**Background**

Marine institutes want to profile open water for weeks without keeping a ship on station. They need an underwater glider: an unmanned vehicle that travels by sinking and rising on fixed wings, and reports whenever it surfaces. The maker is a small machine shop that builds about 40 a year.

**Goals**

- Work down to 1,200 m.
- Cover 1,000 km on one set of batteries with the standard sensor, at about 0.25 m/s over the ground.
- Glide at any slope up to 30 degrees, down and up, and hold a heading.
- Keep gliding where sea density changes by 5 kg/m³ along the way.
- Send data and position by satellite and radio from the surface.
- Come up by itself if the main supply or the computer fails, or if water leaks in.
- Take up to 3.5 kg of customer instruments inside the hull; a shorter range is then accepted.

**Constraints**

- Mass up to 75 kg, for two people and a small crane.
- Length up to 2.3 m without the antenna and 3.0 m with it; span up to 1.4 m.
- The standard sensor measures conductivity, temperature and depth. It weighs 300 g, needs clean flow and has a sealed stem of 12 mm that must enter the dry hull.
- Up to 60 days in seawater on one mission.
- A wing tip must bear 30 N in handling.
- Batteries are changed aboard ship, without opening the buoyancy system.
- Works cost below EUR 40,000 a vehicle, and below EUR 10,000 for all moulds and special tools together.
- The shop's machines take parts up to 650 mm long. It has no moulding press or autoclave, and two people assemble each vehicle.

**Design reasoning**

**What depth and distance ask for**

At 1,200 m the sea presses with 1,025 × 9.81 × 1,200 = 12.1 MPa. That settles the hull, the pump and every shaft that leaves the hull.

Distance settles the batteries. At a slope of 25 degrees one dive to full depth covers 2 × 1,200 / tan 25° = 5.1 km, so 1,000 km takes some 195 dives. If I pump a litre of oil at the bottom at 3 mL/s, with the motor drawing 4 A at 27 V, each dive costs 10 Wh, or 1.9 kWh in all. At 0.25 m/s the journey lasts 1,110 hours. I allow 3 W for electronics and sensors, which is another 3.3 kWh. Rechargeable packs at about 200 Wh/kg would weigh 26 kg. Primary lithium gives 27 V × 240 Ah = 6.5 kWh in 12.1 kg, so I take that and accept the price of new cells for each mission.

**A hull that floats its contents**

Contents of about 30 kg and a pressure hull of about 34 kg need roughly 63 litres. A 180 mm hull gives 58 litres even as a plain cylinder of the full 2.3 m. A 260 mm hull has 40% more frontal area than one of 220. I choose 220 mm and a length of 2.0 m.

Titanium would be lighter, but the cost aim rules it out, and wound carbon needs tooling and an oven. I use 6061 tube with a 7.5 mm wall. Its hoop stress is about 12.1 × 110 / 7.5 = 177 MPa before the ribs help, against a yield near 275. A long plain tube of this wall would buckle at E t³ / 4(1 − ν²) r³, about 7 MPa, so the shells need ribs: six in the forward shell and three in the aft one, left standing as the bore is cut.

The 650 mm machine limit rules out a single tube. The hull becomes a bow, two long shells and a short sensor shell between them, joined by three rings with O-ring spigots. Screws through the skin would each need a seal, so the ties run inside: four lines of 7075 rods aft, and the battery's guide tube forward. Disc springs load that tube with 2.7 kN and give as the hull shortens at depth.

The stern end is flat. A dome would be lighter, but the flat carries the ports, the rudder mast, the weight release and the outer bladder on one face. At 30 mm thick its middle bears about 1.25 × 12.1 × (106/30)² = 189 MPa. I estimate 340 MPa at the flange's undercut, still to be tested, so the cap is 7075.

**Moving oil, moving weight**

To change volume I could push a piston straight against the sea. With a 40 mm bore it would need 15 kN and a stroke of 0.8 m for one litre. A small axial pump does it instead, from a reservoir with a rolling diaphragm into a rubber bladder outside. The piston moves 40 mm each way, close to half a litre each way. Density changes take 63 × 5 / 1,025 = 0.31 litre of the full litre, which still leaves about 3.5 N up or down. At 0.1 mL a turn the pump needs 0.24 N m at depth; the 90 W motor with its 3.7:1 gearhead is rated for 0.29. The oil returns through a solenoid valve, and a flow regulator holds it to 1 L/min at any depth.

The outer bladder sits at the tail, so its lift tips the nose down just when I want to climb. Less the weight of the oil that moves aft, that is about 270 kg mm. A slope of 30 degrees asks for 65 kg × 5 mm × tan 30° = 190 more, taking an estimated 5 mm between the centres of gravity and buoyancy. Sliding 11.5 kg of battery by 40 mm covers both, and I give it 50 each way.

The battery rides in acetal bushes on a square tube, which stops it turning and carries the bow loom inside. A lead screw would need its own supports and take room from cells; a rack fits inside the tube. Even hung on end, the battery would pull with only 11.5 × 9.81 = 113 N. The 10 W motor, its 128:1 gearhead, a spur pair and a 40:1 worm give 300 N at the output gear's pitch radius of 20 mm. The worm's lead angle is only 4 degrees, so it holds without current. The output gear overhangs its 608 bearing. At the 400 N peak, rack and worm together load that bearing with about 0.92 kN, against a static rating of 1.37.

**Steering and getting home**

Rolling the battery could also steer, but it needs a second drive inside and turning leads, and its sense reverses between dive and climb. A rudder costs one wet shaft. Its motor sits in a sealed housing under the fin and drives the stock through mitre gears. The motor's 1.6 mN m × 1,526 × 0.42 gives 1 N m. The water asks for very little of that; the rest is for seals and weed.

For emergencies a slotted wheel holds a stainless weight of 0.93 kg by a ball stud. After half a turn the ball falls through a hole, and a 30 N spring pushes the weight out. Turning the wheel at depth takes about 0.8 N m of the 1.2 available. It has its own battery and board, which act when the main computer's heartbeat stops or the stern leak probe is wet. That battery then feeds the computer and modems so that the glider can call in.

**Forty a year**

Hull parts, rings, glands, battery plates and the valve block are turned or milled from stock; thin plates and trays are laser-cut. Fin, rudder and sensor blocks are sintered nylon, which needs no tools. Only two parts justify moulds, and outside firms run them: the rubber bladder and the flooded HDPE tail. The wings are routed from 5 mm phenolic laminate. At 30 N on the tip, a root bears 30 × 477 × 6 / (180 × 5²) = 19 MPa.

Gearmotors, pump, valves, bearings, modems and pressure-proof connectors are bought. In the sensor bay, keyed plugs mate as rings and plates are pushed home, and float by 0.5 mm. Nearly every lead forward of it has its own plug at one of two small boards.

We build from stern to bow: cap with bladder, release and rudder; valve block and pump; reservoir and boards; aft shell; fixed pack and sensor shell; guide tube and moving battery; forward shell; bow; then tail and wings. For new batteries the bow, bow ring and forward shell come off first; the fixed pack also needs the moving battery, the guide tube, the next ring and the sensor shell off. The release's own small battery lies in the aft shell, which then has to come off too. The oil stays shut in throughout.

**Against the brief**

The model that follows still has the light drop weight and the block in front of the sensor's cell. Both must be changed, and the strength at the sensor's stem hole secured, as asked for below before it is released to the shop.

- Depth 1,200 m: to be tested under pressure. I estimate that the ribbed wall first yields at 17 MPa. The tightest place is the sensor's stem hole, at an estimated 235 MPa against a yield near 275. But 6061-T6 is guaranteed only 240, which is too close for an estimate: before release, either the sensor shell's stock must be certified nearer 275 or the rib round the hole must grow.
- Range and speed: to be tested. 6.5 kWh stands against 5.2 needed, and cold cells will take part of the difference.
- Slope of 30 degrees: 40 of 50 mm used; to be confirmed in the trim tank. Heading: to be tested at sea. The friction of the stock's seals at depth must stay under the drive's 1 N m.
- Density change: met, with 0.31 of 1.0 litre.
- Reporting: a 700 mm antenna at the tail, lifted by dipping the nose; to be tested.
- Coming up alone: the weight gives 8 N in water against 5 N with the bladder empty. The 3 N left shrinks to 1.5 where the water is 2.5 kg/m³ lighter. At 20 degrees nose down about 0.11 litre gathers before the first bow probe trips, which takes another 1.1 N. That leaves 0.4 N, which a leak that runs on takes away with its next 0.04 litre. The drop weight must become heavier; how much depends on the leak that it has to outrun, and the glider's trim and its balance fore and aft must be worked out again. To be tested.
- Payload 3.5 kg: met if it lies as low as the fixed pack, which it replaces together with four trim plates. The heavier drop weight must leave those plates to be taken out. Centred on the hull's axis, it would take 3.5 × 47 = 165 of the 65 × 5 = 325 kg mm that keep the glider upright. 4.9 kWh are left.
- Mass 65 kg of 75, length 2.0 m of 2.3 and 2.7 m of 3.0 with antenna, span 1.2 m of 1.4: met.
- Sensor: it fits on the hull's back, with its stem through a thickened rib. Clean flow is to be tested, since the block that shields the cell stands right in front of it. That block must go, so that the cell and the exhaust tube under it meet open water; how the cell is then guarded against knocks has to be worked out.
- 60 days in seawater: to be tested. Sprung pins bond every hull section to an 85 g zinc anode.
- Wing tip: met for strength, with 19 MPa at the root against some 100 for the laminate, though the wing bends visibly.
- Battery change: met.
- Parts up to 650 mm: met; the longest shell is 576 mm.
- Cost and tooling: not costed. Aluminium tube, parts cut from stock and only two moulded parts serve them. The parts list and working hours must still be priced against EUR 40,000, and the moulds and special tools against EUR 10,000.
- Assembly by two people, 40 times a year: not shown; the first build has to be timed.

design.py (build123d, millimetres) builds the pieces and their assembly, and ends with product, the parts list, where each made piece names the folder of its shop programs. Its other words: bodies: what moves as one, the first standing still; joins: how the copies of a body hold; joints: a tree, each at 0 in the pose drawn; stops: copies that meet at the end of a range; couples: gears, screws, belts and cables; followers: pushed along until they touch; springs: their two ends; cables: drawn only; order: each copy with the way it comes from, and how far; show: about six seconds of the product at work; slings: cloth or cord fast to two bodies; yearly: how many are made in a year; spec: the ratings, loads, sizes and flows of such a product; drives: what moves each axis; tools: tool points with their payload; balances: it walks, flies, swims or balances. Part 1 of 4:

FILE: design.py
"""Sea-Wing underwater glider: buoyancy engine, sliding battery, rudder and drop weight in a 1,200 m hull."""

from functools import cache
from itertools import combinations
from math import acos, asin, atan, atan2, cos, degrees, hypot, pi, radians, sin, sqrt, tan

from build123d import *

# Stations (_X) run aft from the nose tip; pairs are (y, z) from the hull's axis, +y to starboard.


def ring_of(radius, count, first=0):
    return [(radius * cos(radians(first + 360 * k / count)), radius * sin(radians(first + 360 * k / count))) for k in range(count)]


def corners(u, v):
    return [(u, v), (-u, v), (-u, -v), (u, -v)]


def pair(u, v):
    return [(u, v), (-u, v)]


# ---- Hull
# Machined all over, ribbed and gauged round to 0.25: at 12.1 MPa the wall bears 160 MPa; it first yields at 17 MPa and buckles at 30.
HULL_R, WALL = 110, 7.5
ATTITUDE_RIBS, BUOYANCY_RIBS = (6, 64, 20, 97), (3, 90, 14, 95)  # count, pitch, width, inner radius
BOW_SEAM, ATTITUDE_SEAM, BUOYANCY_SEAM, STERN_SEAM = 255, 835, 1090, 1613
FLANGE, SPIGOT, SEAT_R, SEAT_DEPTH, SPIGOT_PLAY = 4, 24, HULL_R - WALL, 26, 0.09  # 0.05 is left after anodising
SEAM_CHAMFER, SEAT_LEAD = 0.5, 1
RIM_BREAK = 0.3  # round the recesses in the nose
HULL_CORD, HULL_GROOVE, HULL_GROOVE_R, HULL_SEAL_AT = 3.5, 4.7, 99.7, 11  # O-ring 199 x 3.5
RIM_R, WEB, RING_BORE = 96.5, 10, 30
# Two sprung pins in the tip of each spigot press on a bare shoulder in each shell's end, inside the seal, and so bond every section to the anode.
SHOULDER_R, SHOULDER_W, BOND_PINS, BOND_PIN_D, BOND_PIN_SEAT = 97, 3, pair(99, 0), 2.5, 6
RING_WINDOW, RING_WINDOW_AT = (70, 32), 64
NOSE_ARCS = [(390, 15), (220, 26), (50, 49)]  # radius and sweep, from the parallel body to the tip
BOW_FLOOR, BOW_CONE, BOW_BAY_X = (67, 50), [(156, SHOULDER_R), (125, 86)], 200
NOSE_NUT_AT, NOSE_RECESS, NOSE_NUT_X, NOSE_NUT_D, NOSE_NUT_L = (-34, 0), 22, 20, 14, 54
NOSE_SLOT, NOSE_THREAD, NOSE_CLIP_AT = (3.5, 4), 28, BOW_FLOOR[0] - NOSE_NUT_X + 0.8
ALTIMETER_TILT, ALTIMETER_D, ALTIMETER_SINK = 20, 36, 10  # looks straight down in a 20 degree dive
SPANNER_HOLES = pair(14, 0)  # in the altimeter's rim
SONAR_CASE, SONAR_FLANGE, SONAR_AT, SONAR_EARS = (40, 46, 32), (76, 3), (0, 8), [(0, 33), (0, -33)]  # the altimeter's electronics, on the bow's floor above its leak probe
TIE_RODS = ring_of(84, 4, 45)
ROD_D, ROD_SOCKET, ENERGY_STUD, STERN_STUD, RESERVOIR_STUDS = 11.112, 20, 40, 13, (20, 33)
FLATS_AT, FLATS_AF, FLATS_L = 38, 10, 12
WINDOW_SCREWS, TRIM_SCREWS = pair(42, RING_WINDOW_AT), pair(42, -RING_WINDOW_AT)
COMPASS_POST_L = 80  # keeps it 110 from the pitch motor
COMPASS_X = BOW_SEAM - WEB / 2 - COMPASS_POST_L
CLOCK_PIN = (0, -106.5)
# With its trim and oil it weighs the 64.8 kg of sea that it displaces; the tail's plates are changed without opening the hull.
TRIM_SIZE, BOW_TRIM, TAIL_TRIM, TAIL_TRIM_Z = (100, 25.4, 6.35), 8, 2, -32
TRIM_T = TRIM_SIZE[2]
TAIL_TRIM_SCREWS = [(y, TAIL_TRIM_Z) for y, _ in TRIM_SCREWS]
# Leak probes lie where water gathers: on the bow's floor and behind the bow ring in a dive, on the stern cap in a climb.
PROBE_AT, FLOOR_PROBE_AT, PROBE_SIZE = (0, -85), (0, -40), (20, 14, 5)
LIMBER_HOLES, LIMBER_D = pair(16, -91), 7  # in the bow ring
CONNECTOR, CONNECTOR_FLANGE, CONNECTOR_NOSE, PLUG_HOOD = (64, 24), (98, 24, 3), (56, 16, 8), 15
# The bay's plugs stop short of their sockets, which come 0.5 nearer at depth, and float on bushes by 0.5 each way.
CONNECTOR_GAP, FLOAT_BUSH, FLOAT_HEAD, FLOAT_HOLE = 1.5, (6, 3.2), (9, 1), 7
OUTLET_AT, OUTLET_L, OUTLET_THREAD, LEAD_PLUG_L = 9, 8, 7, 24  # under each plug's hood, for the sensor and the fixed pack
MID_X = (ATTITUDE_SEAM + BUOYANCY_SEAM) / 2
RIB_AT, RIB_WIDTHS, RIB_R, BOSS_Z = 72.5, (24, 40), 95, 87  # ribs under the wing and sensor screws, and a flat round the sensor's stem

# ---- Wings and sensor, measured from the middle of the sensor shell
HALF_SPAN, WING_T, WING_ROOT_Y, WING_EDGE = 600, 5, 112.2, 2
WING_ROOT, WING_TIP = (-87.5, 94.5), (91.5, 198.5)
STRIP_L, STRIP_H, STRIP_Y, STRIP_SEAT_Y, STRIP_SLOT_L = 280, 24, 123, 114, 200
STRIP_SCREWS, STRIP_SEAT_D, STRIP_SLOT_Y = corners(RIB_AT, 7.6), 8, 112
WING_SCREWS = [(x, 117.5) for x in (-40, 0, 55)]  # driven from below; uneven, so that a wing fits one way only
SADDLE_ENDS, SADDLE_W, SADDLE_Z = (-93, 88), 56, 113
SADDLE_SCREWS, HOOD_SCREWS, CTD_SCREWS = [(-RIB_AT, y) for y in (22, -22)], [(RIB_AT, y) for y in (22, -22)], [(34, y) for y in (18, -18)]
BLOCK_SCREWS = [(-84, y) for y in (7, -7)]
CELL_ENDS, CELL_W, CELL_TOP, CTD_POST_D, CTD_STEM_D, CTD_LUG, HOOD_FOOT = (-74, 40), 20, 145, 22, 12, 2, 4
CELL_CLAMP, CELL_CLAMP_X, CELL_CLAMP_SCREWS = (22, 23, 12), -13, 6
CTD_SEAL_Z, CTD_STEM_END = 99, BOSS_Z - 4

# ---- Batteries: sleeved packs of DD lithium cells, seven in series
DD_R, DD_PITCH, DD_ROW, DD_L, DD_WAIST, CRADLE, CRADLE_PLAY = 17, 33.5, 29, 113, 24, 3, 0.3
PAD_T, PAD_FITTED = 3, 2  # the plates stop on metal, and a foam pad alone presses on the cells
PADDED_CRADLE = CRADLE + PAD_FITTED
FIXED_Z, FIXED_PLATE_R, FIXED_PLATE_T = -35, 92.5, 7
FIXED_CELLS = [(k * DD_PITCH, FIXED_Z) for k in (-1.5, -0.5, 0.5, 1.5)] + [(k * DD_PITCH, FIXED_Z - DD_ROW) for k in (-1, 0, 1)]
PACK_Y, KEEL_CELL, MOVING_PLATE_T, CARRIAGE_R = 41.5, (17.5, -73), 10, 95.5  # the carriage clears the hull's ribs by 1.5
MOVING_CELLS = [(PACK_Y, k * DD_PITCH) for k in (0.5, -0.5, -1.5)] + [(PACK_Y + DD_ROW, k * DD_PITCH) for k in (1, 0, -1)] + [KEEL_CELL]
BOTH_PACKS = MOVING_CELLS + [(-y, z) for y, z in MOVING_CELLS]
RIM_CELLS, RIM_NOTCH = corners(PACK_Y + DD_ROW, DD_PITCH), 16  # the seats of the four outermost cells open through the plates' rims
BATTERY_RODS, SPACER_D, SPACER_WALL, POT_LEAD_AT = pair(52, 70) + pair(50, -73), 9.525, 1.5, (66, 56)
FIXED_AFT_X = BUOYANCY_SEAM - WEB / 2
FIXED_FRONT_X = FIXED_AFT_X - 2 * DD_L - PAD_FITTED - 2 * (FIXED_PLATE_T - PADDED_CRADLE)
ENERGY_ROD_L = FIXED_AFT_X - FIXED_FRONT_X - 2 * FIXED_PLATE_T

# ---- Pitch unit
PITCH_TRAVEL, BATTERY_X = 50, 398
BATTERY_AFT_X = BATTERY_X + 3 * DD_L + 2 * (MOVING_PLATE_T - CRADLE)
SPACER_L = BATTERY_AFT_X - BATTERY_X - 2 * MOVING_PLATE_T
TUBE, TUBE_WALL, TUBE_FLANGE, TUBE_PLUG, PLUG_CHAMFER = 38.1, 3.175, 8, 20, 0.8
# The tube is also the tie of the attitude shell: disc springs draw it toward the bow ring with 2.7 kN, and give when the hull shortens by 0.3 at depth.
TUBE_GAP, DISC_STACK, PLUG_PLAY, BUSH_PLAY = 1, 4.65, 0.35, 0.3
TUBE_FRONT_X, TUBE_AFT_X = BOW_SEAM + WEB / 2 + TUBE_GAP + TUBE_FLANGE, ATTITUDE_SEAM - WEB / 2 - TUBE_FLANGE
TUBE_END_SCREWS, TUBE_SCREWS_Z, WIRE_HOLE_X, WIRE_HOLE_Y = ring_of(33, 4, 45), (7.5, -7.5), 305, -5.5
BUSH, BUSH_FLANGE, BUSH_SCREWS = 46, 6, [(0, 30), (0, -30)]
STOP_T, STOP_SCREWS, SWITCH_SCREWS, SWITCH_T, PLUNGER_AT = 7, pair(8, 15.5), pair(4.75, 7), 6.4, 6
PLUNGER_OUT = 0.9  # it trips after 0.5, and its screw holes let it be set by 0.2
LOOP_Y, LOOP_Z, LEAD_SLOT, LEAD_SLOT_TO = 15, 54, 22, TUBE_FLANGE + 0.5
MODULE, BACKLASH, PRESSURE_ANGLE = 1, 0.08, 20
MOTOR_TEETH, WORM_GEAR_TEETH, WHEEL_TEETH, OUTPUT_TEETH, RACK_GAPS = 24, 36, 40, 40, 41
WORM_D, WORM_L, WHEEL_FACE, SPUR_FACE, HUB_L = 13.8, 24, 8, 6, 7
WORM_LEAD = pi * MODULE
WORM_ANGLE = degrees(atan(MODULE / WORM_D))
BASE_HALF, BASE_Y, COVER_Y, COVER_T, BASE_Z, FOOT_T = 31, 21, 45, 12, (2, 75), 8
DRIVE_X = BATTERY_X - BASE_HALF
WHEEL_Z, WORM_AT, PITCH_MOTOR_AT = 30, (33, 57), (9, 75)
WHEEL_FLOOR_Y = WORM_AT[0] - WHEEL_FACE / 2 - 1
OUTPUT_BEARING_D, OUTPUT_BEARING_W = 22, 7  # bearing 608, beside the overhung output gear
BEARING_BOSS_D, BEARING_LIP_D, BEARING_LIP_T = 28, 19, 1  # its outer ring stops on a lip in a boss of the drive base
BEARING_BOSS_Y = WHEEL_FLOOR_Y - OUTPUT_BEARING_W - BEARING_LIP_T
COVER_SCREWS = pair(26, 7) + pair(26, 36) + pair(26, 71)
FOOT_Z, FOOT_PIN_HOLE = (-5, 82), 3.03
FOOT_SCREWS, FOOT_PINS = [(y, z) for y in (27, 39) for z in FOOT_Z], [(33, z) for z in FOOT_Z]
MOTOR_PLATE_SCREWS, MOTOR_PLATE_T = [(26, 43.5), (40, 43.5), (26, 70)], 3.04
RACK_W, RACK_H, RACK_SCREWS = 9.525, 12.7, [(x, 3.5) for x in (-50, 0, 50)]
RACK_PITCH_Z = WHEEL_Z - MODULE * OUTPUT_TEETH / 2 - BUSH_PLAY / 2  # in true mesh when the carriage lies on the tube
KEY, KEY_L, KEY_SEAT, KEYWAY_TO, KEYS_AT = 2, 12, 2.8, 5, (8, 37)
TANG_T, TANG_SLOT = 2.38, (2.5, 4)  # the potentiometer's 3/32 inch tang, whose play stands for 0.4 mm at the battery
JOURNAL_FIT, HUB_FIT = 0.008, 0.02  # bearing seats m5, the worm's gear seat f7
FLAT, FLAT_L = 2.5, 6  # on 6 mm shafts, under their set screws
GEARMOTOR_D, GEARMOTOR_SCREWS, GEARMOTOR_PILOT, SHAFT_D = 22, ring_of(8.5, 3, 90), 10, 6

# ---- Stern cap
CAP_X, CAP_T = 1600, 30
CAP_AFT_X = CAP_X + CAP_T
# The cap dishes by 0.45 at depth. Its seal lies in the solid plate, its lip is only a pilot that stays clear of the shell, and its flange is coned to bear evenly then.
CAP_SEAL_AT, CAP_LAND_R, CAP_LIP_R, CAP_CONE = 4, 102.3, 101.6, 0.07
CAP_GROOVE_FILLET, CAP_LIP_FILLET, UNDERCUT_R, UNDERCUT_DEPTH = 1, 4, 2, 0.8
MAST_AT, RELEASE_AT, GLAND_D, GLAND_FLANGE_D = (0, 62), (0, -60), 18, 30
GAUGE_AT, SERVICE_AT, VACUUM_AT, SWITCH_AT, COAX_AT = SMALL_PORTS = [(30, 74), *corners(70, 49)]
SOCKET_HEAD, PLUG_AT, ANTENNA_PLUG_L = (17, 10), 9, 28
FACE_SEALS, FACE_GROOVE = [([MAST_AT, RELEASE_AT], 21), (SMALL_PORTS, 14)], (2.6, 1.5)  # for 2 mm cord
FRAME_POSTS = corners(40, 53)
BLADDER_HALF, BLADDER_R, BLADDER_L, BLADDER_WALL = 47, 32, 147, 2  # 1.19 litres, for a stroke of 1.0
BLADDER_RIM_R, BLADDER_RIM_T, BLADDER_RING_T, BLADDER_SCREW_R = 42, 3, 3.04, 37.5
BLADDER_SEAT = 0.8 * BLADDER_RIM_T  # its rim is squeezed by a fifth
BLADDER_SCREWS = [(0, BLADDER_SCREW_R), (0, -BLADDER_SCREW_R), *corners(BLADDER_HALF, BLADDER_SCREW_R), *corners(BLADDER_HALF + BLADDER_SCREW_R * cos(radians(30)), BLADDER_SCREW_R * sin(radians(30)))]

# ---- Buoyancy unit
OIL_TRAVEL, RESERVOIR_X, RESERVOIR_R, PISTON_R, DIAPHRAGM_T = 40, 1340, 65, 61, 1  # 0.5 litres each way
RESERVOIR_RIM_R, RESERVOIR_SCREWS, BOWL_FLANGE, COVER_FLANGE, COVER_END = 76, ring_of(72, 8, 22.5), 8, 5, 8
BEAD_R, BEAD_T, PISTON_BOSS_R = 68.5, 1.25, 8  # the diaphragm's rim and eye are squeezed by a fifth
PISTON_L, PISTON_CROWN, RETAINER_T, PISTON_ROD_D, SPRING_D, SPRING_WIRE, SPRING_SEAT = 48, 10, 3.04, 12.7, 60, 3.6, 2
SPRING_FREE, SPRING_COILS, PISTON_STUD, STUD_SEAL_AT = 144, 5, 13, -4  # 3 to 13 kPa, against a hull vacuum of 30
BOWL_X, PISTON_X = RESERVOIR_X + DIAPHRAGM_T / 2, RESERVOIR_X - DIAPHRAGM_T / 2
BOWL_L, COVER_DEPTH = 66, PISTON_L + OIL_TRAVEL
COVER_X = PISTON_X - COVER_DEPTH - COVER_END
SPRING_X = COVER_X + COVER_END - SPRING_SEAT
SPRING_L = PISTON_X - PISTON_CROWN + SPRING_SEAT - SPRING_X
OIL_POT_AT = (45, 0)
BLOCK_SIZE, BLOCK_Z, BLOCK_BOLTS = (134, 60, 37), 13, corners(60, 23)
BLOCK_RELIEF = (108, 1)  # it stands on two rails, since the cap bulges in by 0.5 at depth
TRANSFER_D, TRANSFER_SEAT, TRANSFER_L, TRANSFER_SEALS = 10, 5, 10.6, (2.1, 8.5)
BLOCK_X = CAP_X - BLOCK_SIZE[2]
GALLERY_D, SIDE_LEVEL, NOSE_LEVEL = 5, 13.5, 27
CAVITY_MOUTH, CAVITY_NOSE, NOSE_SEAL_AT = (18, 1.15), (18, 25), 20.8  # recess for the outer seal; depths of the nose's seat, and of its seal
CARTRIDGE_L = 23  # a valve seats on its flange alone: its nose ends short of the seat's floor, which opens into the gallery
PUMP_AT, RELIEF_AT, CHECK_AT, SOLENOID_AT, TANK_PORT, BLADDER_PORT = (-35, 0), (0, 13), (48, 13), (24, -13), (0, -13), (48, -13)  # on the block
VALVES_AT = [RELIEF_AT, CHECK_AT, SOLENOID_AT]
PUMP_PORTS, PUMP_BOLTS, PUMP_D, PUMP_L = [(0, 13), (0, -13)], pair(19, 0), 54, 42
BELL_L, BELL_SCREWS, PUMP_MOTOR_SCREWS, BELL_WALL, BELL_FLANGE = 33, ring_of(23.5, 3, 90), ring_of(13, 4, 45), 3, 4
BELL_WINDOW, BELL_WINDOW_AT = (22, 7), 17.5
PUMP_X = BLOCK_X - PUMP_L
COUPLING_L, COUPLING_D, COUPLING_SCREWS = 24, 14, (4.5, 19.5)
FILTER_L, FITTING_L, PIPE_GRIP, PIPE_D, PIPE_BORE = 70, 22, 16, 8, 6
STERN_ROD_L, RESERVOIR_ROD_L = CAP_X - BOWL_X - BOWL_FLANGE, BOWL_X - BUOYANCY_SEAM - WEB / 2 - 2  # the ring is drawn onto the shell, 2 short of the rod's shoulder

# ---- Control unit
TRAY_T, TRAY_L, TRAY_W, TRAY_Z, TRAY_LIP, TRAY_BEND, STANDOFF_H, BOARD_T = 1.9, 134, 140, 14, 38, 2, 8, 1.6
TRAY_SCREWS, STANDOFF_D = pair(30, 46), 4.2
BOARD_SIZE, BOARD_AT, BOARD_HOLES = (120, 130), (-72, 0), [*corners(55, 60), (0, 0)]
RELEASE_BOARD_SIZE, RELEASE_BOARD_AT, RELEASE_BOARD_HOLES = (56, 60), (-41, 35), corners(24, 26)
SOCKETS = {
    "satellite modem": (-54, -22), "oil potentiometer": (-54, 0), "radio modem": (-54, 22), "packs": (-40, -48), "forward loom": (-38, 48), "power switch": (-18, -48), "service": (-12, 56),
    "release link": (31, -14), "pump": (50, -42), "rudder": (53, 0), "solenoid": (53, 18), "pressure gauge": (53, 31),
}
RELEASE_SOCKETS = {"battery": (-14, -16), "motor": (16, -12), "leak": (24, -12), "link": (0, 15), "arming": (-23, -12)}
MODULE_EARS, RELEASE_CELLS_AT, SATELLITE_AT, RADIO_AT = [(0, 28), (0, -28)], (-41, -35), (-103, 35), (-103, -35)

# ---- Plug boards of the forward half, each before a window of its ring
PLUG_BOARD_SIZE, PLUG_BOARD_HOLES = (94, 34), corners(42, 10)
PLUG_BOARD_SCREWS = [(u, RING_WINDOW_AT + v) for u, v in PLUG_BOARD_HOLES]
BOW_BOARD_SCREWS, BOW_POST_L, BOW_POST_STUD = [(z, y) for y, z in PLUG_BOARD_SCREWS], 12, 6
CLAMP_T, CLAMP_REACH, CLAMP_ARM, CLAMP_HEAD, PACK_SOCKET_AT = 4, 41, (14, 6), (40, 19, 6), 10
JUNCTION_SOCKETS = {
    "port pack": (LOOP_Y, PACK_SOCKET_AT), "starboard pack": (-LOOP_Y, PACK_SOCKET_AT),
    "aft switch": (28, -9), "pitch potentiometer": (17, -9), "pitch motor": (7.5, -9), "front switch": (-2.5, -9), "bow loom": (-14.5, -9),
}
JUNCTION_TAILS = {"power": (0, 8), "signals": (0, 0)}  # from the socket on the attitude ring
BOW_SOCKETS = {"compass": (26, 0), "bow loom": (12, 0), "altimeter": (-3, 0), "floor probe": (-16, 0), "ring probe": (-26, 0)}

# ---- Rudder unit
STOCK_X, RUDDER_RANGE, BEVEL_TEETH, BEVEL_BACK, BEVEL_FRONT = 1775, 45, 18, 16, 6.8
BEVEL_SCREW_AT = BEVEL_BACK - 3
TILLER_Z, TILLER_PIN_D, TILLER_STOP_R = 70.5, 3, 7
TILLER_STOPS = [ring_of(TILLER_STOP_R, 1, side * (RUDDER_RANGE + degrees(asin(TILLER_PIN_D / TILLER_STOP_R))))[0] for side in (1, -1)]
SEAT_X, SEAT_AFT_X, SEAT_W, SEAT_Z, HOLDER_D, GEAR_ROOM_D = 1660, 1795, 46, (35, 80), 30, 22
MAST_SCREWS, MAST_FLANGE, MAST_SPIGOT, HOLDER_END = corners(17.5, 12.5), 6, 9, 3
RUDDER_MOTOR_X = STOCK_X - BEVEL_BACK - 3 - HOLDER_END
STOCK_GLAND_SCREWS, SEAT_SCREWS, FIN_SCREWS = [(0, 15), (0, -15)], pair(15, 50), [(x - STOCK_X, y) for x in (1682, 1740) for y in (18, -18)]
FIN_T, FIN_FOOT, FIN_TOP, FIN_ROOT_X, FIN_TIP_X, FIN_AFT_X = 14, 8, 282, 1652, 1691, 1768
RUDDER_Z, RUDDER_R, RUDDER_CHORDS, RUDDER_NECK_D, RUDDER_SCREW_Z, STOCK_TOP, STOCK_HEAD_D = 94, 6, (32, 43), 9, 108, 124, 5.5
BAND_Z, BAND_H, BAND_ENDS, BAND_HALF, BAND_BOLTS = 230, 32, (1668, 1815), 12, (1735, 1802)

# ---- Release
WEIGHT_X, WEIGHT_D, WEIGHT_H, DRUM_D, DRUM_BORE, BALL_D, BALL_RISE, DRUM_SLOT = 1682, 84, 24, 26, 18, 10, 11, 6.6
DRUM_HOLE, DRUM_ENDS = BALL_D + 3, (-8, 12)
RELEASE_GLAND_ENDS, RELEASE_SEALS, THRUST_T = (1588, 1664), (1650, 1657), 1.5
RELEASE_POSTS, RELEASE_POST_L = pair(22, 0), 40
STUD_COLLAR, WHEEL_PIN_D, WHEEL_PIN_AT, WHEEL_PIN_R = (9, 1.8), 4, -12.3, 20
STUD_Z = RELEASE_AT[1] - DRUM_BORE / 2 + sqrt(BALL_D**2 - DRUM_SLOT**2) / 2 - BALL_RISE
WEIGHT_Z = STUD_Z + STUD_COLLAR[1]
GUIDE_BORE, GUIDE_WALL, GUIDE_ROOF, GUIDE_LIFT = WEIGHT_D + 1, 2.5, 4, 0.7  # pushed home, the weight stands 0.7 higher than it hangs
GUIDE_RIB_Y, GUIDE_RIB_W, GUIDE_LUG, GUIDE_SCREWS = 17, 6, (6, 116, 16), pair(52, -74)
GUIDE_WINDOW, GUIDE_WINDOW_X, GUIDE_SADDLE, RELEASE_NECK_D = (32, 19), -2.5, (20, 5), 18
EJECTOR_D, EJECTOR_WIRE, EJECTOR_COILS, EJECTOR_FREE = 46, 2.2, 3, 55  # 30 N against the weight's 8; it pushes until the weight has left its guide
EJECTOR_SEAT_D, EJECTOR_GROOVE, EJECTOR_RECESS = EJECTOR_D + 1, (5.5, 16.5), 1
EJECTOR_Z, EJECTOR_L = WEIGHT_Z - EJECTOR_GROOVE[1], EJECTOR_GROOVE[1] + GUIDE_LIFT + EJECTOR_RECESS

# ---- Tail
FAIRING_X, FAIRING_END, FAIRING_WALL, FIN_SLOT = STERN_SEAM + FLANGE / 2, (1985, 15), 3.5, 16
FAIRING_SEAT_R, FAIRING_SEAT_L, FAIRING_HOLE = 107, 16, 22.7
FAIRING_OPENINGS = [(GUIDE_BORE + 4, WEIGHT_X - FAIRING_X), (10, 200), (10, 260), (10, 320)]  # for the weight, and drains
VENT_D, VENTS_AT = 8, (235, 300, 360)  # on top, up to the tip, so that no air stays in it at any pitch
KEY_HOLE = 12  # in line with the power switch
LENGTH, ANTENNA_L, ANTENNA_D = 2000, 700, 13
ANTENNA_MAST_D, ANTENNA_MAST_WALL = 22.225, 6.35  # stock tube
FRAME_T, POST_AF, ANODE_AT = 4.76, 9.525, (0, 30)

PITCHES = {2: 0.4, 3: 0.5, 4: 0.7, 5: 0.8, 6: 1, 8: 1.25, 10: 1.5, 12: 1.75, 16: 2}
CLEAR = {2: 2.4, 3: 3.4, 4: 4.5, 5: 5.5, 6: 6.6, 8: 8.5}
KEY_AF = {2: 1.5, 3: 2.5, 4: 3, 5: 4, 6: 5, 8: 6, 10: 8}
AFT, FORE, STARBOARD, PORT, UP, DOWN = (1, 0, 0), (-1, 0, 0), (0, 1, 0), (0, -1, 0), (0, 0, 1), (0, 0, -1)
PX, NX, PY, NY, PZ, NZ = AFT, FORE, STARBOARD, PORT, UP, DOWN
STANDING, HANGING = (Align.CENTER, Align.CENTER, Align.MIN), (Align.CENTER, Align.CENTER, Align.MAX)


# ======================================================================== features


def broken(outline):
    """An outline whose corners with a third number are chamfered by it."""
    points = []
    for before, corner, after in zip([outline[-1], *outline], outline, [*outline[1:], outline[0]]):
        here = Vector(*corner[:2])
        points += [here + (Vector(*p[:2]) - here).normalized() * corner[2] for p in (before, after)] if len(corner) > 2 else [here]
    return [(p.X, p.Y) for p in points]


def round_body(outline):
    return Solid.revolve(Face(Wire.make_polygon([(r, 0, z) for z, r in broken(outline)])), 360, Axis.Z)


def turn(*outline, mode=Mode.ADD):
    """Revolves corners (z, radius, chamfer) about Z."""
    with BuildSketch(Plane.XZ) as half:
        Polygon(*[(r, z) for z, r in broken(outline)], align=None)
    revolve(half.sketch, Axis.Z, mode=mode)


def groove(middle, width, top, root):
    """The corners of a seal groove, in the order of rising z."""
    return [(middle - width / 2, top), (middle - width / 2, root), (middle + width / 2, root), (middle + width / 2, top)]


def on(z, spots, about=(0, 0)):
    return [(about[0] + u, about[1] + v, z) for u, v in spots]


def sink(spots, out, outline):
    with Locations(*[Plane(spot, z_dir=out) for spot in spots]):
        add(round_body(outline), mode=Mode.SUBTRACT)


def bore(spots, out, d, depth, lead=0):
    """Flat-bottomed or through holes in a face that looks along out."""
    mouth = [(0, d / 2 + lead), (-lead, d / 2)] if lead else [(0, d / 2)]
    sink(spots, out, [(0, 0), *mouth, (-depth, d / 2), (-depth, 0)])


def drill(spots, out, d, depth):
    sink(spots, out, [(0, 0), (0, d / 2), (-depth, d / 2), (-depth - d / 2 / tan(radians(59)), 0)])


def tap(spots, out, d, depth):
    """Blind threads, drilled three pitches deeper."""
    drill(spots, out, d - PITCHES[d], depth + 3 * PITCHES[d])
    bore(spots, out, d, depth)


def countersink(spots, out, d, depth):
    """Seats for ISO 10642 heads."""
    bore(spots, out, CLEAR[d], depth, lead=1.12 * d - CLEAR[d] / 2)


def pack_outline(cells, play=0.0):
    """Cells in their sleeve, which is drawn in between neighbours."""
    neighbours = [(Vector(a), Vector(b) - Vector(a)) for a, b in combinations(cells, 2) if (Vector(b) - Vector(a)).length < DD_PITCH + 2]
    with BuildSketch() as sleeve:
        with Locations(*cells):
            Circle(DD_R + play)
        with Locations(*[Location(a + way / 2, degrees(atan2(way.Y, way.X))) for a, way in neighbours]):
            Rectangle(DD_PITCH, DD_WAIST + 2 * play)
    return Face(sleeve.face().outer_wire())


def tooth_half(radius, pitch_r):
    """Half the angle of an involute tooth at a radius."""
    base_r = pitch_r * cos(radians(PRESSURE_ANGLE))
    unwound = lambda r: tan(acos(min(base_r / r, 1))) - acos(min(base_r / r, 1))
    return (pi * MODULE / 2 - BACKLASH) / (2 * pitch_r) + unwound(pitch_r) - unwound(radius)


def teeth(count, helix=0.0):
    """A gear's section, with a tooth on +X."""
    pitch_r = MODULE * count / 2 / cos(radians(helix))
    root, tip = pitch_r - 1.25 * MODULE, pitch_r + MODULE
    foot = max(root, pitch_r * cos(radians(PRESSURE_ANGLE)))
    point = lambda r, k, side: Vector(r, 0).rotate(Axis.Z, degrees(2 * pi * k / count + side * tooth_half(r, pitch_r)))
    edges = []
    for k in range(count):
        for side in (-1, 1):
            edges.append(Edge.make_three_point_arc(*[point(r, k, side) for r in (foot, pitch_r, tip)]))
            edges += [Edge.make_line(point(root, k, side), point(foot, k, side))] if foot > root else []
        edges += [Edge.make_three_point_arc(*[point(tip, k, side) for side in (-1, 0, 1)]), Edge.make_line(point(root, k, 1), point(root, k + 1, -1))]
    return Face(Wire(edges))


def screw_flat(z, length=FLAT_L):
    """On the -Y side of a 6 mm shaft."""
    with Locations((0, -FLAT, z)):
        Box(8, 2, length, align=(Align.CENTER, Align.MAX, Align.CENTER), mode=Mode.SUBTRACT)


def keyed_bore(z0, z1, screw_z):
    """An 8 bore with a DIN 6885 keyway on +X, and a set screw square to it."""
    bore([(0, 0, z1)], PZ, 8, z1 - z0)
    with Locations((KEYWAY_TO - KEY / 2, 0, z0)):
        Box(KEY, KEY, z1 - z0, align=STANDING, mode=Mode.SUBTRACT)
    bore([(0, -8, screw_z)], NY, 3, 5)


# ======================================================================== hull


def nose_point(slope):
    """Station and radius of the nose where it leans by that angle."""
    x = sum(radius * (sin(radians(a + sweep)) - sin(radians(a))) for (radius, sweep), a in zip(NOSE_ARCS, NOSE_STARTS))
    r = HULL_R
    for (radius, sweep), a in zip(NOSE_ARCS, NOSE_STARTS):
        b = min(max(slope, a), a + sweep)
        x, r = x - radius * (sin(radians(b)) - sin(radians(a))), r - radius * (cos(radians(a)) - cos(radians(b)))
    return x, r


NOSE_STARTS = [sum(sweep for _, sweep in NOSE_ARCS[:k]) for k in range(len(NOSE_ARCS))]
ALTIMETER_SPOT = Vector(0, -nose_point(ALTIMETER_TILT)[1], nose_point(ALTIMETER_TILT)[0])
ALTIMETER_WAY = Vector(0, -cos(radians(ALTIMETER_TILT)), -sin(radians(ALTIMETER_TILT)))


def shell_end(z, inward):
    """A shell's end from the skin to the bore: seam chamfer, 30 degree lead-in, seal seat, shoulder for the bonding pins."""
    shoulder = groove(z + inward * (SEAT_DEPTH + SHOULDER_W / 2), SHOULDER_W, SEAT_R, SHOULDER_R)
    return [(z, HULL_R, SEAM_CHAMFER), (z, SEAT_R + SEAT_LEAD), (z + inward * SEAT_LEAD * sqrt(3), SEAT_R), *shoulder[::inward]]


def spigot(tip, inward):
    """A hull spigot from its tip to its flange."""
    r = SEAT_R - SPIGOT_PLAY
    return [(tip, RIM_R, 0.5), (tip, r, 1), *groove(tip + inward * HULL_SEAL_AT, HULL_GROOVE, r, HULL_GROOVE_R)[::inward], (tip + inward * SPIGOT, r), (tip + inward * SPIGOT, HULL_R, 0.3)]


def make_bow_shell():
    end = BOW_SEAM - FLANGE / 2
    inside = broken([nose_point(0), *shell_end(end, -1), (BOW_BAY_X, SEAT_R), (BOW_BAY_X, SHOULDER_R), *BOW_CONE, BOW_FLOOR, (BOW_FLOOR[0], 0), (0, 0), nose_point(90)])
    with BuildPart() as bow:
        with BuildSketch(Plane.XZ):
            with BuildLine():
                Polyline(*[(r, z) for z, r in inside])
                for (_, sweep), a in zip(NOSE_ARCS, NOSE_STARTS):
                    ThreePointArc(*[nose_point(a + sweep * part)[::-1] for part in (0, 0.5, 1)])
            make_face()
        revolve(axis=Axis.Z)
        bore(on(0, [NOSE_NUT_AT]), NZ, NOSE_RECESS, NOSE_NUT_X)
        bore(on(NOSE_NUT_X, [NOSE_NUT_AT]), NZ, NOSE_NUT_D, BOW_FLOOR[0] - NOSE_NUT_X, lead=0.8)
        bore([ALTIMETER_SPOT + ALTIMETER_WAY], ALTIMETER_WAY, ALTIMETER_D + 1, ALTIMETER_SINK + 1)
        chamfer(bow.edges().filter_by(GeomType.BSPLINE), RIM_BREAK)
        bore([ALTIMETER_SPOT], ALTIMETER_WAY, 12, 32)
        tap(on(BOW_FLOOR[0], [FLOOR_PROBE_AT]) + on(BOW_FLOOR[0], SONAR_EARS, SONAR_AT), PZ, 4, 9)
    return bow.part


def make_nose_nut():
    """Draws the bow onto its rod from outside; a circlip keeps it captive, so that unscrewing it jacks the bow off its seal."""
    r = NOSE_NUT_D / 2 - 0.05
    with BuildPart() as cap_nut:
        turn((-10, 0), (-10, 9, 1.5), (0, 9), (0, r), *groove(8, 2, r, 5.8), *groove(NOSE_CLIP_AT, 1.1, r, 6.7), (NOSE_NUT_L, r, 0.5), (NOSE_NUT_L, 0))  # groove for DIN 471
        tap([(0, 0, NOSE_NUT_L)], PZ, 8, NOSE_THREAD)
        with Locations((0, 0, -10)):
            Box(20, *NOSE_SLOT, align=STANDING, mode=Mode.SUBTRACT)
    return cap_nut.part


def make_altimeter():
    """A pin spanner tightens it onto its face seal."""
    with BuildPart() as sonar:
        turn((-24, 0), (-24, 4), (-16, 4), (-16, 6, 1), (0, 6), (0, 8), (1.5, 8), (1.5, 10.6), (0, 10.6), (0, ALTIMETER_D / 2), (8, ALTIMETER_D / 2, 1), (8, 0))
        bore(on(8, SPANNER_HOLES), PZ, 4, 4)
    return sonar.part


def make_altimeter_electronics():
    """Pulses the transducer, times the echo and sends the range by RS-232."""
    with BuildPart() as case:
        with BuildSketch():
            RectangleRounded(SONAR_CASE[0], SONAR_FLANGE[0], 6)
        extrude(amount=SONAR_FLANGE[1])
        Box(*SONAR_CASE, align=STANDING)
        bore(on(SONAR_FLANGE[1], SONAR_EARS), PZ, CLEAR[4], SONAR_FLANGE[1])
    return case.part


def rib_places(length, count, pitch):
    return [length / 2 + (k - (count - 1) / 2) * pitch for k in range(count)]


def ribbed_shell(length, count, pitch, width, radius):
    ribs = [corner for z in rib_places(length, count, pitch) for corner in groove(z, width, SEAT_R, radius)]
    with BuildPart() as shell:
        turn(*shell_end(0, 1), *ribs, *shell_end(length, -1)[::-1])
    return shell.part


def make_attitude_shell():
    return ribbed_shell(ATTITUDE_SEAM - BOW_SEAM - FLANGE, *ATTITUDE_RIBS)


def make_buoyancy_shell():
    return ribbed_shell(STERN_SEAM - BUOYANCY_SEAM - FLANGE, *BUOYANCY_RIBS)


def rib_opening():
    with BuildSketch() as opening:
        Circle(RIB_R)
        split(bisect_by=Plane.XZ.offset(-BOSS_Z))
        fillet(opening.vertices().group_by(Axis.Y)[-1], 12)
    return opening.sketch


def make_sensor_shell():
    """The aft rib makes up four times the metal that the sensor's hole takes; at depth the hole bears 235 MPa at its seal and closes by 0.06."""
    half = (BUOYANCY_SEAM - ATTITUDE_SEAM - FLANGE) / 2
    ribs = [corner for z, width in zip((-RIB_AT, RIB_AT), RIB_WIDTHS) for corner in groove(z, width, SEAT_R, RIB_R)]
    opening = rib_opening()
    with BuildPart() as shell:
        turn(*shell_end(-half, 1), *ribs, *shell_end(half, -1)[::-1])
        with BuildSketch(Plane.XY.offset(RIB_AT)):
            Circle(SEAT_R - 1)
            add(opening, mode=Mode.SUBTRACT)
        extrude(amount=RIB_WIDTHS[1] / 2, both=True)
        for side in (1, -1):
            tap([(side * HULL_R, z, x) for x, z in STRIP_SCREWS], (side, 0, 0), 4, 9.5)
        tap([(y, HULL_R, x) for x, y in SADDLE_SCREWS + HOOD_SCREWS], PY, 4, 10.5)
        bore([(0, HULL_R, RIB_AT)], PY, CTD_STEM_D, HULL_R - BOSS_Z, lead=1)
        drill(on(half, [CLOCK_PIN]), PZ, 3, 7)
    return shell.part


def hull_ring(threads, holes):
    """A sealing ring with a spoked web; threads and holes are (screw size, places)."""
    tip = FLANGE / 2 + SPIGOT
    with BuildPart() as ring:
        turn((-WEB / 2, RING_BORE / 2, 0.5), (-WEB / 2, RIM_R), *spigot(-tip, 1), *spigot(tip, -1)[::-1], (WEB / 2, RIM_R), (WEB / 2, RING_BORE / 2, 0.5))
        with BuildSketch():
            with PolarLocations(RING_WINDOW_AT, 4):
                RectangleRounded(*RING_WINDOW[::-1], 10)
        extrude(amount=WEB / 2, both=True, mode=Mode.SUBTRACT)
        for d, spots in threads + [(CLEAR.get(d, d), spots) for d, spots in holes]:
            bore(on(WEB / 2, spots), PZ, d, WEB)
        for way in (1, -1):
            drill(on(way * tip, BOND_PINS), (0, 0, way), BOND_PIN_D, BOND_PIN_SEAT + 0.5)
    return ring.part


def make_bonding_pin():
    r, out = BOND_PIN_D / 2 + 0.03, SEAT_DEPTH - SPIGOT
    with BuildPart() as contact:
        turn((-BOND_PIN_SEAT, 0), (-BOND_PIN_SEAT, r, 0.2), (0, r), (0, 0.75), (out, 0.75, 0.4), (out, 0))
    return contact.part


def make_bow_ring():
    return hull_ring([(8, [NOSE_NUT_AT]), (4, [*WINDOW_SCREWS, PROBE_AT]), (6, TRIM_SCREWS), (3, BOW_BOARD_SCREWS)], [(6, TUBE_END_SCREWS), (LIMBER_D, LIMBER_HOLES)])


def make_attitude_ring():
    return hull_ring([(6, TUBE_END_SCREWS), (4, WINDOW_SCREWS), (3, PLUG_BOARD_SCREWS)], [(8, TIE_RODS)])


def make_buoyancy_ring():
    return hull_ring([(4, WINDOW_SCREWS)], [(8, TIE_RODS), (3.1, [CLOCK_PIN])])


def tie_rod(length, stud, other_stud=0):
    """A shouldered rod with spanner flats and an M8 stud; its other end is a second stud, or the nut of the next rod."""
    r = ROD_D / 2
    start = [(-other_stud, 0), (-other_stud, 4, 0.8), (0, 4)] if other_stud else [(0, 0)]
    with BuildPart() as rod:
        turn(*start, (0, r, 0.3), (length, r, 0.3), (length, 3.2), (length + 2, 3.2), (length + 2, 4), (length + stud, 4, 0.8), (length + stud, 0))
        if not other_stud:
            tap([(0, 0, 0)], NZ, 8, ROD_SOCKET)
        with Locations(*on(FLATS_AT, pair(FLATS_AF / 2 + 2, 0))):
            Box(4, 14, FLATS_L, mode=Mode.SUBTRACT)
    return rod.part


def make_stern_rod():
    return tie_rod(STERN_ROD_L, STERN_STUD)


def make_reservoir_rod():
    return tie_rod(RESERVOIR_ROD_L, *RESERVOIR_STUDS)


def make_energy_rod():
    return tie_rod(ENERGY_ROD_L, ENERGY_STUD)


def make_stern_cap():
    """A flat end, hence 7075: at depth it bears 180 MPa in its middle, 200 in its seal groove and 340 at the peak in its flange's undercut."""
    flange = STERN_SEAM - FLANGE / 2 - CAP_X
    tip, root, root_r, seat_r = flange - SPIGOT, flange + CAP_CONE, CAP_LAND_R - UNDERCUT_DEPTH + UNDERCUT_R, FAIRING_SEAT_R - 0.2
    lip = [(0, RIM_R), (tip, RIM_R, 0.5), (tip, CAP_LIP_R, 0.5), ((CAP_LIP_R - CAP_LAND_R) * sqrt(3), CAP_LIP_R), (0, CAP_LAND_R)]
    face = [(root - UNDERCUT_R, CAP_LAND_R), (root, root_r), (flange, HULL_R - SEAM_CHAMFER), (flange, HULL_R, 0.3)]
    back = [(flange + FLANGE, HULL_R, 0.3), (flange + FLANGE, seat_r), (CAP_T, seat_r, 1.5), (CAP_T, 0)]
    with BuildPart() as cap:
        with BuildSketch(Plane.XZ) as half:
            Polygon(*[(r, z) for z, r in broken([(0, 0), *lip, *groove(CAP_SEAL_AT, HULL_GROOVE, CAP_LAND_R, HULL_GROOVE_R), *face, *back])], align=None)
            fillet(half.vertices().sort_by_distance((RIM_R, 0))[0], CAP_LIP_FILLET)
            fillet(half.vertices().sort_by_distance((HULL_GROOVE_R, CAP_SEAL_AT))[:2], CAP_GROOVE_FILLET)
            with Locations((root_r, root - UNDERCUT_R)):
                Circle(UNDERCUT_R, mode=Mode.SUBTRACT)
        revolve(axis=Axis.Z)
        drill(on(tip, BOND_PINS), NZ, BOND_PIN_D, BOND_PIN_SEAT + 0.5)
        bore(on(CAP_T, [MAST_AT, RELEASE_AT]), PZ, GLAND_D, CAP_T, lead=0.5)
        bore(on(CAP_T, SMALL_PORTS), PZ, 12, CAP_T)
        for spots, inner in FACE_SEALS:
            sink(on(CAP_T, spots), PZ, groove(-FACE_GROOVE[1] / 2, FACE_GROOVE[1], inner / 2, inner / 2 + FACE_GROOVE[0]))
        bore(on(CAP_T, [BLADDER_PORT], (0, BLOCK_Z)), PZ, GALLERY_D + 0.5, CAP_T)
        bore(on(0, [BLADDER_PORT], (0, BLOCK_Z)), NZ, TRANSFER_D, TRANSFER_SEAT, lead=0.5)
        bore(on(CAP_T, [BLADDER_PORT], (0, BLOCK_Z)), PZ, 10 - PITCHES[10], 19)
        bore(on(CAP_T, [BLADDER_PORT], (0, BLOCK_Z)), PZ, 10, 14)  # M10 for the flow regulator
        tap(on(CAP_T, BLADDER_SCREWS + GUIDE_SCREWS), PZ, 4, 10)
        tap(on(CAP_T, FRAME_POSTS), PZ, 6, 12)
        tap(on(0, TIE_RODS), NZ, 8, 16)
        tap(on(0, BLOCK_BOLTS, (0, BLOCK_Z)), NZ, 6, 12)
        tap(on(0, RELEASE_POSTS, RELEASE_AT) + on(0, [PROBE_AT]), NZ, 4, 9)
    return cap.part


def make_trim_weight():
    """125 g of flat bar, picked in the trim tank."""
    with BuildPart() as weight:
        Box(*TRIM_SIZE, align=STANDING)
        bore(on(TRIM_T, [(y, 0) for y, _ in TRIM_SCREWS]), PZ, CLEAR[6], TRIM_T)
    return weight.part


def make_leak_probe():
    """Water bridges two gold pins in its lower edge."""
    with BuildPart() as probe:
        Box(*PROBE_SIZE, align=STANDING)
        bore([(0, 0, PROBE_SIZE[2])], PZ, CLEAR[4], PROBE_SIZE[2])
    return probe.part


def connector_half(front, back, play, hole, mode):
    """A flanged body with a D-shaped nose or socket; it mates one way only."""
    width, height, depth = CONNECTOR_NOSE
    with BuildPart() as half:
        with BuildSketch():
            RectangleRounded(*CONNECTOR_FLANGE[:2], 4)
        extrude(amount=-CONNECTOR_FLANGE[2])
        with BuildSketch(Plane.XY.offset(-back)):
            RectangleRounded(*CONNECTOR, 4)
        extrude(amount=back + front)
        bore(on(0, [(y, 0) for y, _ in WINDOW_SCREWS]), PZ, hole, CONNECTOR_FLANGE[2])
        with BuildSketch(Plane.XY.offset(front)) as key:
            Trapezoid(width + 2 * play, height + 2 * play, 80)
            fillet(key.vertices(), 3 + play)
        extrude(amount=depth if mode == Mode.ADD else -depth - play, mode=mode)
        top = half.faces().sort_by(Axis.Z)[-1]
        chamfer((top.outer_wire() if mode == Mode.ADD else top.inner_wires()[0]).edges(), 1)
    return half.part


def make_ring_socket():
    return connector_half(WEB, 0, 0.2, CLEAR[4], Mode.SUBTRACT)


OUTLET = Location(Plane((0, -CONNECTOR[1] / 2 - OUTLET_L, -OUTLET_AT), z_dir=NY))


def make_bay_plug():
    body = connector_half(FIXED_PLATE_T - CONNECTOR_GAP, PLUG_HOOD, 0, FLOAT_HOLE, Mode.ADD)
    with BuildPart() as plug:
        add(body)
        with Locations(OUTLET):
            Cylinder(4, OUTLET_L, align=HANGING)  # M8 x 1
    return plug.part


def make_lead_plug():
    """Its sleeve screws onto an outlet, and passes the hole for the sensor's stem."""
    with BuildPart() as plug:
        turn((-OUTLET_THREAD, 4), (-OUTLET_THREAD, 5.5, 0.5), (3, 5.5, 0.5), (3, 4.5), (LEAD_PLUG_L - OUTLET_THREAD, 3.5), (LEAD_PLUG_L - OUTLET_THREAD, 0), (0, 0), (0, 4))
    return plug.part


def make_float_bush():
    (d, length), (head_d, head) = FLOAT_BUSH, FLOAT_HEAD
    with BuildPart() as bush:
        turn((0, 2.1), (0, d / 2, 0.2), (length, d / 2), (length, head_d / 2), (length + head, head_d / 2), (length + head, 2.1))
    return bush.part


# ======================================================================== wings and sensor


def make_wing():
    with BuildPart() as wing:
        with BuildSketch() as plan:
            Polygon((WING_ROOT[0], WING_ROOT_Y), (WING_ROOT[1], WING_ROOT_Y), (WING_TIP[1], HALF_SPAN), (WING_TIP[0], HALF_SPAN), align=None)
            fillet(plan.vertices().group_by(Axis.Y)[-1], 7)
            fillet(plan.vertices().group_by(Axis.Y)[0], 3)
        extrude(amount=WING_T / 2, both=True)
        fillet(wing.edges().group_by(Axis.Z)[0] + wing.edges().group_by(Axis.Z)[-1], WING_EDGE)
        bore(on(WING_T / 2, WING_SCREWS), PZ, 3.2, WING_T)
    return wing.part

def root_strip(side):
    screws = [(side * x, y) for x, y in WING_SCREWS]
    with BuildPart() as strip:
        with BuildSketch(Plane.XY) as plan:
            with Locations((0, STRIP_Y)):
                Rectangle(STRIP_L, STRIP_Y - HULL_R + 2, align=(Align.CENTER, Align.MAX))
        extrude(amount=STRIP_H / 2, both=True)
        Cylinder(HULL_R, STRIP_L, rotation=(0, 90, 0), mode=Mode.SUBTRACT)
        outer = Plane((0, STRIP_Y, 0), PX, PY)
        with BuildSketch(outer):
            SlotOverall(STRIP_SLOT_L, WING_T + 0.1)
        extrude(amount=STRIP_SLOT_Y - STRIP_Y, mode=Mode.SUBTRACT)
        with BuildSketch(outer):
            with Locations(*[(x, 2 * z) for x, z in STRIP_SCREWS]):
                SlotCenterToCenter(2 * STRIP_SCREWS[0][1], STRIP_SEAT_D, rotation=90)
        extrude(amount=STRIP_SEAT_Y - STRIP_Y, mode=Mode.SUBTRACT)
        bore([(x, STRIP_SEAT_Y, z) for x, z in STRIP_SCREWS], PY, CLEAR[4], 6)
        tap(on(0, screws), NZ, 3, 8.8)
        countersink(on(-STRIP_H / 2, screws), NZ, 3, STRIP_H / 2)
    return strip.part


def make_root_strip():
    return root_strip(1)


def make_port_root_strip():
    return root_strip(-1)


def make_saddle():
    with BuildPart() as saddle:
        with BuildSketch(Plane.XY.offset(SADDLE_Z)):
            with Locations((sum(SADDLE_ENDS) / 2, 0)):
                RectangleRounded(SADDLE_ENDS[1] - SADDLE_ENDS[0], SADDLE_W, 6)
        extrude(amount=-8)
        Cylinder(HULL_R, STRIP_L, rotation=(0, 90, 0), mode=Mode.SUBTRACT)
        countersink(on(SADDLE_Z, SADDLE_SCREWS), PZ, 4, 8)
        bore(on(SADDLE_Z, HOOD_SCREWS), PZ, CLEAR[4], 8)
        bore(on(SADDLE_Z, CTD_SCREWS), PZ, 4, 8)
        bore([(RIB_AT, 0, SADDLE_Z)], PZ, CTD_STEM_D + 0.5, 8)
        bore(on(HULL_R + 0.2, BLOCK_SCREWS), PZ, 8.5, 3)
        countersink(on(HULL_R + 0.2, BLOCK_SCREWS), NZ, 3, 4)
    return saddle.part


def pillar(levels):
    """Sections (z, front x, aft x, width, corner radius) of a sensor block."""
    sections = []
    for z, x0, x1, width, corner in levels:
        with BuildSketch(Plane.XY.offset(z)) as level:
            with Locations(((x0 + x1) / 2, 0)):
                RectangleRounded(x1 - x0, width, corner)
        sections.append(level.sketch)
    return sections


def make_front_block():
    with BuildPart() as block:
        loft(pillar([(HULL_R + 0.2, -114, -69, 31, 13), (154, -98, -71, 22, 10)]))
        fillet(block.edges().group_by(Axis.Z)[-1], 4)
        with Locations((SADDLE_ENDS[0] - 0.3, 0, SADDLE_Z)):
            Box(40, 40, 10, align=(Align.MIN, Align.CENTER, Align.MAX), mode=Mode.SUBTRACT)
        with Locations((CELL_ENDS[0] - 0.3, 0, SADDLE_Z)):
            Box(20, CELL_W + 0.6, CELL_TOP - SADDLE_Z + 0.3, align=(Align.MIN, Align.CENTER, Align.MIN), mode=Mode.SUBTRACT)
        bore(on(SADDLE_Z, BLOCK_SCREWS), NZ, 4, 8)
    return block.part


def make_aft_block():
    """Holds the sensor's stem in the hull."""
    with BuildPart() as hood:
        loft(pillar([(SADDLE_Z, 41, 89, 34, 10), (150, 44, 86, 27, 10)]))
        fillet(hood.edges().group_by(Axis.Z)[-1], 4)
        extrude(pillar([(SADDLE_Z, 43, SADDLE_ENDS[1], SADDLE_W, 9)])[0], amount=HOOD_FOOT)
        bore([(RIB_AT, 0, SADDLE_Z)], NZ, CTD_POST_D + 0.6, CELL_TOP - SADDLE_Z)
        with Locations((RIB_AT, 0, SADDLE_Z)):
            Box(50, CELL_W + 0.6, CELL_TOP - SADDLE_Z, align=(Align.MAX, Align.CENTER, Align.MIN), mode=Mode.SUBTRACT)
        countersink(on(SADDLE_Z + HOOD_FOOT, HOOD_SCREWS), PZ, 4, HOOD_FOOT)
    return hood.part


def make_ctd():
    """Conductivity cell over its exhaust tube, under a guard, on a sealed stem."""
    r = CTD_STEM_D / 2 - 0.06
    with BuildPart() as ctd:
        with BuildSketch(Plane.YZ.offset(CELL_ENDS[0])):
            with Locations((0, CELL_TOP - 10)):
                Circle(CELL_W / 2 - 0.5)
            with Locations((0, SADDLE_Z + 7)):
                SlotOverall(CELL_W - 2, 10)
            with Locations((0, SADDLE_Z)):
                Rectangle(8, 20, align=(Align.CENTER, Align.MIN))
            with Locations((0, CELL_TOP - 2)):
                RectangleRounded(16, 4, 1.5)
        extrude(amount=RIB_AT - CELL_ENDS[0])
        with Locations(*[(x, 0, SADDLE_Z) for x in (CELL_ENDS[0] + 5, CELL_ENDS[1] - 8)]):
            Box(10, CELL_W, CELL_TOP - SADDLE_Z, align=STANDING)
        with Locations((CELL_CLAMP_X, 0, CELL_TOP - 10)):  # clamp round the cell's middle, with its screw heads
            Box(*CELL_CLAMP)
            with Locations(*pair(CELL_CLAMP_SCREWS, 0)):
                Cylinder(2.5, CELL_CLAMP[1] + 2, rotation=(90, 0, 0))
        with Locations((CTD_SCREWS[0][0], 0, SADDLE_Z)):
            Box(10, 46, CTD_LUG, align=STANDING)
        with Locations((RIB_AT, 0, 0)):
            add(round_body([(CTD_STEM_END, 0), (CTD_STEM_END, r, 0.8), *groove(CTD_SEAL_Z, 2.6, r, 4.4), (SADDLE_Z, r), (SADDLE_Z, CTD_POST_D / 2), (CELL_TOP, CTD_POST_D / 2), (CELL_TOP, 0)]))
        bore(on(SADDLE_Z + CTD_LUG, CTD_SCREWS), PZ, CLEAR[4], CTD_LUG)
        with BuildSketch(Plane.XZ):  # flow slots
            with Locations((-48, CELL_TOP - 10), (12, CELL_TOP - 10)):
                SlotOverall(22, 4)
        extrude(amount=CELL_W, both=True, mode=Mode.SUBTRACT)
    return ctd.part


# ======================================================================== batteries and pitch unit


def battery_pack(cells, layers):
    layer, core = pack_outline(cells), pack_outline(cells, -0.2)
    with BuildPart() as pack:
        for k in range(layers):
            extrude(layer.moved(Pos(0, 0, k * DD_L + 0.5 * (k > 0))), amount=DD_L - 0.5 * (k > 0) - 0.5 * (k < layers - 1), dir=PZ)
        extrude(core, amount=layers * DD_L, dir=PZ)
    return pack.part


def pack_pad(cells):
    """Squeezed by a third, it presses with some 400 N."""
    outline = pack_outline(cells, -1)
    with BuildPart() as pad:
        extrude(outline, amount=PAD_T, dir=PZ)
    return pad.part


def make_fixed_pad():
    return pack_pad(FIXED_CELLS)


def make_moving_pad():
    return pack_pad(MOVING_CELLS)


def make_battery_spacer():
    with BuildPart() as spacer:
        turn(*groove(SPACER_L / 2, SPACER_L, SPACER_D / 2, SPACER_D / 2 - SPACER_WALL))
    return spacer.part


def make_fixed_plate():
    seat = pack_outline(FIXED_CELLS, CRADLE_PLAY)
    with BuildPart() as plate:
        with BuildSketch():
            Circle(FIXED_PLATE_R)
            with Locations((0, 50)):  # way for the sensor's stem and the connector
                RectangleRounded(CONNECTOR[0] + 6, 110, 8, mode=Mode.SUBTRACT)
            with Locations(*pair(63, 12)):
                SlotOverall(46, 32, rotation=90, mode=Mode.SUBTRACT)
        extrude(amount=FIXED_PLATE_T)
        extrude(seat.moved(Pos(0, 0, FIXED_PLATE_T)), amount=PADDED_CRADLE, dir=NZ, mode=Mode.SUBTRACT)
        bore(on(FIXED_PLATE_T, TIE_RODS), PZ, CLEAR[8], FIXED_PLATE_T)
        bore(on(FIXED_PLATE_T, WINDOW_SCREWS), PZ, 4, FIXED_PLATE_T)
    return plate.part


def moving_seat():
    """The seat of both packs, notched outward where it nears the rim."""
    cells = pack_outline(BOTH_PACKS, CRADLE_PLAY)
    with BuildSketch() as seat:
        add(cells)
        with Locations(*[Location(cell, degrees(atan2(cell[1], cell[0]))) for cell in RIM_CELLS]):
            SlotCenterPoint((DD_R / 2, 0), (DD_R + 1, 0), RIM_NOTCH)
    return seat.face()


def moving_plate(cradle, holes):
    seat = moving_seat()
    with BuildPart() as plate:
        with BuildSketch():
            Circle(CARRIAGE_R)
            RectangleRounded(BUSH + 0.1, BUSH + 0.1, 3.5, mode=Mode.SUBTRACT)
            with Locations((0, 66)):
                RectangleRounded(43, 48, 6, mode=Mode.SUBTRACT)
        extrude(amount=MOVING_PLATE_T)
        extrude(seat.moved(Pos(0, 0, MOVING_PLATE_T)), amount=cradle, dir=NZ, mode=Mode.SUBTRACT)
        for d, spots in [(4, BUSH_SCREWS), *holes]:
            bore(on(MOVING_PLATE_T, spots), PZ, d, MOVING_PLATE_T)
    return plate.part


def make_front_plate():
    return moving_plate(CRADLE, [(6, BATTERY_RODS), (4, FOOT_SCREWS), (FOOT_PIN_HOLE, FOOT_PINS), (13, [WORM_AT]), (7, [POT_LEAD_AT])])


def make_aft_plate():
    return moving_plate(PADDED_CRADLE, [(CLEAR[6], BATTERY_RODS)])


def make_slide_bush():
    with BuildPart() as bush:
        with BuildSketch():
            RectangleRounded(BUSH, BUSH, 3.5)
        extrude(amount=MOVING_PLATE_T)
        with BuildSketch(Plane.XY.offset(MOVING_PLATE_T)):
            RectangleRounded(BUSH, 72, 3.5)
        extrude(amount=BUSH_FLANGE)
        with BuildSketch():
            Rectangle(TUBE + BUSH_PLAY, TUBE + BUSH_PLAY)
            with Locations(*corners(TUBE / 2 - 1.3, TUBE / 2 - 1.3)):  # corner reliefs
                Circle(2.6)
        extrude(amount=MOVING_PLATE_T + BUSH_FLANGE, mode=Mode.SUBTRACT)
        bore(on(MOVING_PLATE_T + BUSH_FLANGE, BUSH_SCREWS), PZ, CLEAR[4], BUSH_FLANGE)
    return bush.part


STOPS_X = (BATTERY_X - PITCH_TRAVEL, BATTERY_AFT_X + PITCH_TRAVEL)
TUBE_SCREWS_X = (TUBE_FRONT_X + TUBE_PLUG / 2, TUBE_AFT_X - TUBE_PLUG / 2)


def make_guide_tube():
    inner = TUBE / 2 - TUBE_WALL
    with BuildPart() as tube:
        with BuildSketch(Plane.YZ):
            Rectangle(TUBE, TUBE)
            Rectangle(2 * inner, 2 * inner, mode=Mode.SUBTRACT)
        extrude(amount=TUBE_AFT_X - TUBE_FRONT_X)
        with BuildSketch(Plane.XY.offset(TUBE / 2)):  # window over the rack
            with Locations((DRIVE_X - TUBE_FRONT_X, inner - 5.5)):
                RectangleRounded(2 * PITCH_TRAVEL + 44, 11, 3.5)
        extrude(amount=-TUBE_WALL, mode=Mode.SUBTRACT)
        countersink([(DRIVE_X - TUBE_FRONT_X + x, TUBE / 2, z) for x, z in RACK_SCREWS], PY, 3, TUBE_WALL)
        bore([(WIRE_HOLE_X - TUBE_FRONT_X, WIRE_HOLE_Y, TUBE / 2)], PZ, 12, TUBE)
        for side in (1, -1):
            countersink([(x - TUBE_FRONT_X, side * TUBE / 2, z) for x in TUBE_SCREWS_X for z in TUBE_SCREWS_Z], (0, side, 0), 4, TUBE_WALL)
        bore([(x + way * back - TUBE_FRONT_X, y, -TUBE / 2) for x, way in zip(STOPS_X, (-1, 1)) for y, back in STOP_SCREWS], NZ, 3, TUBE_WALL)
    return tube.part
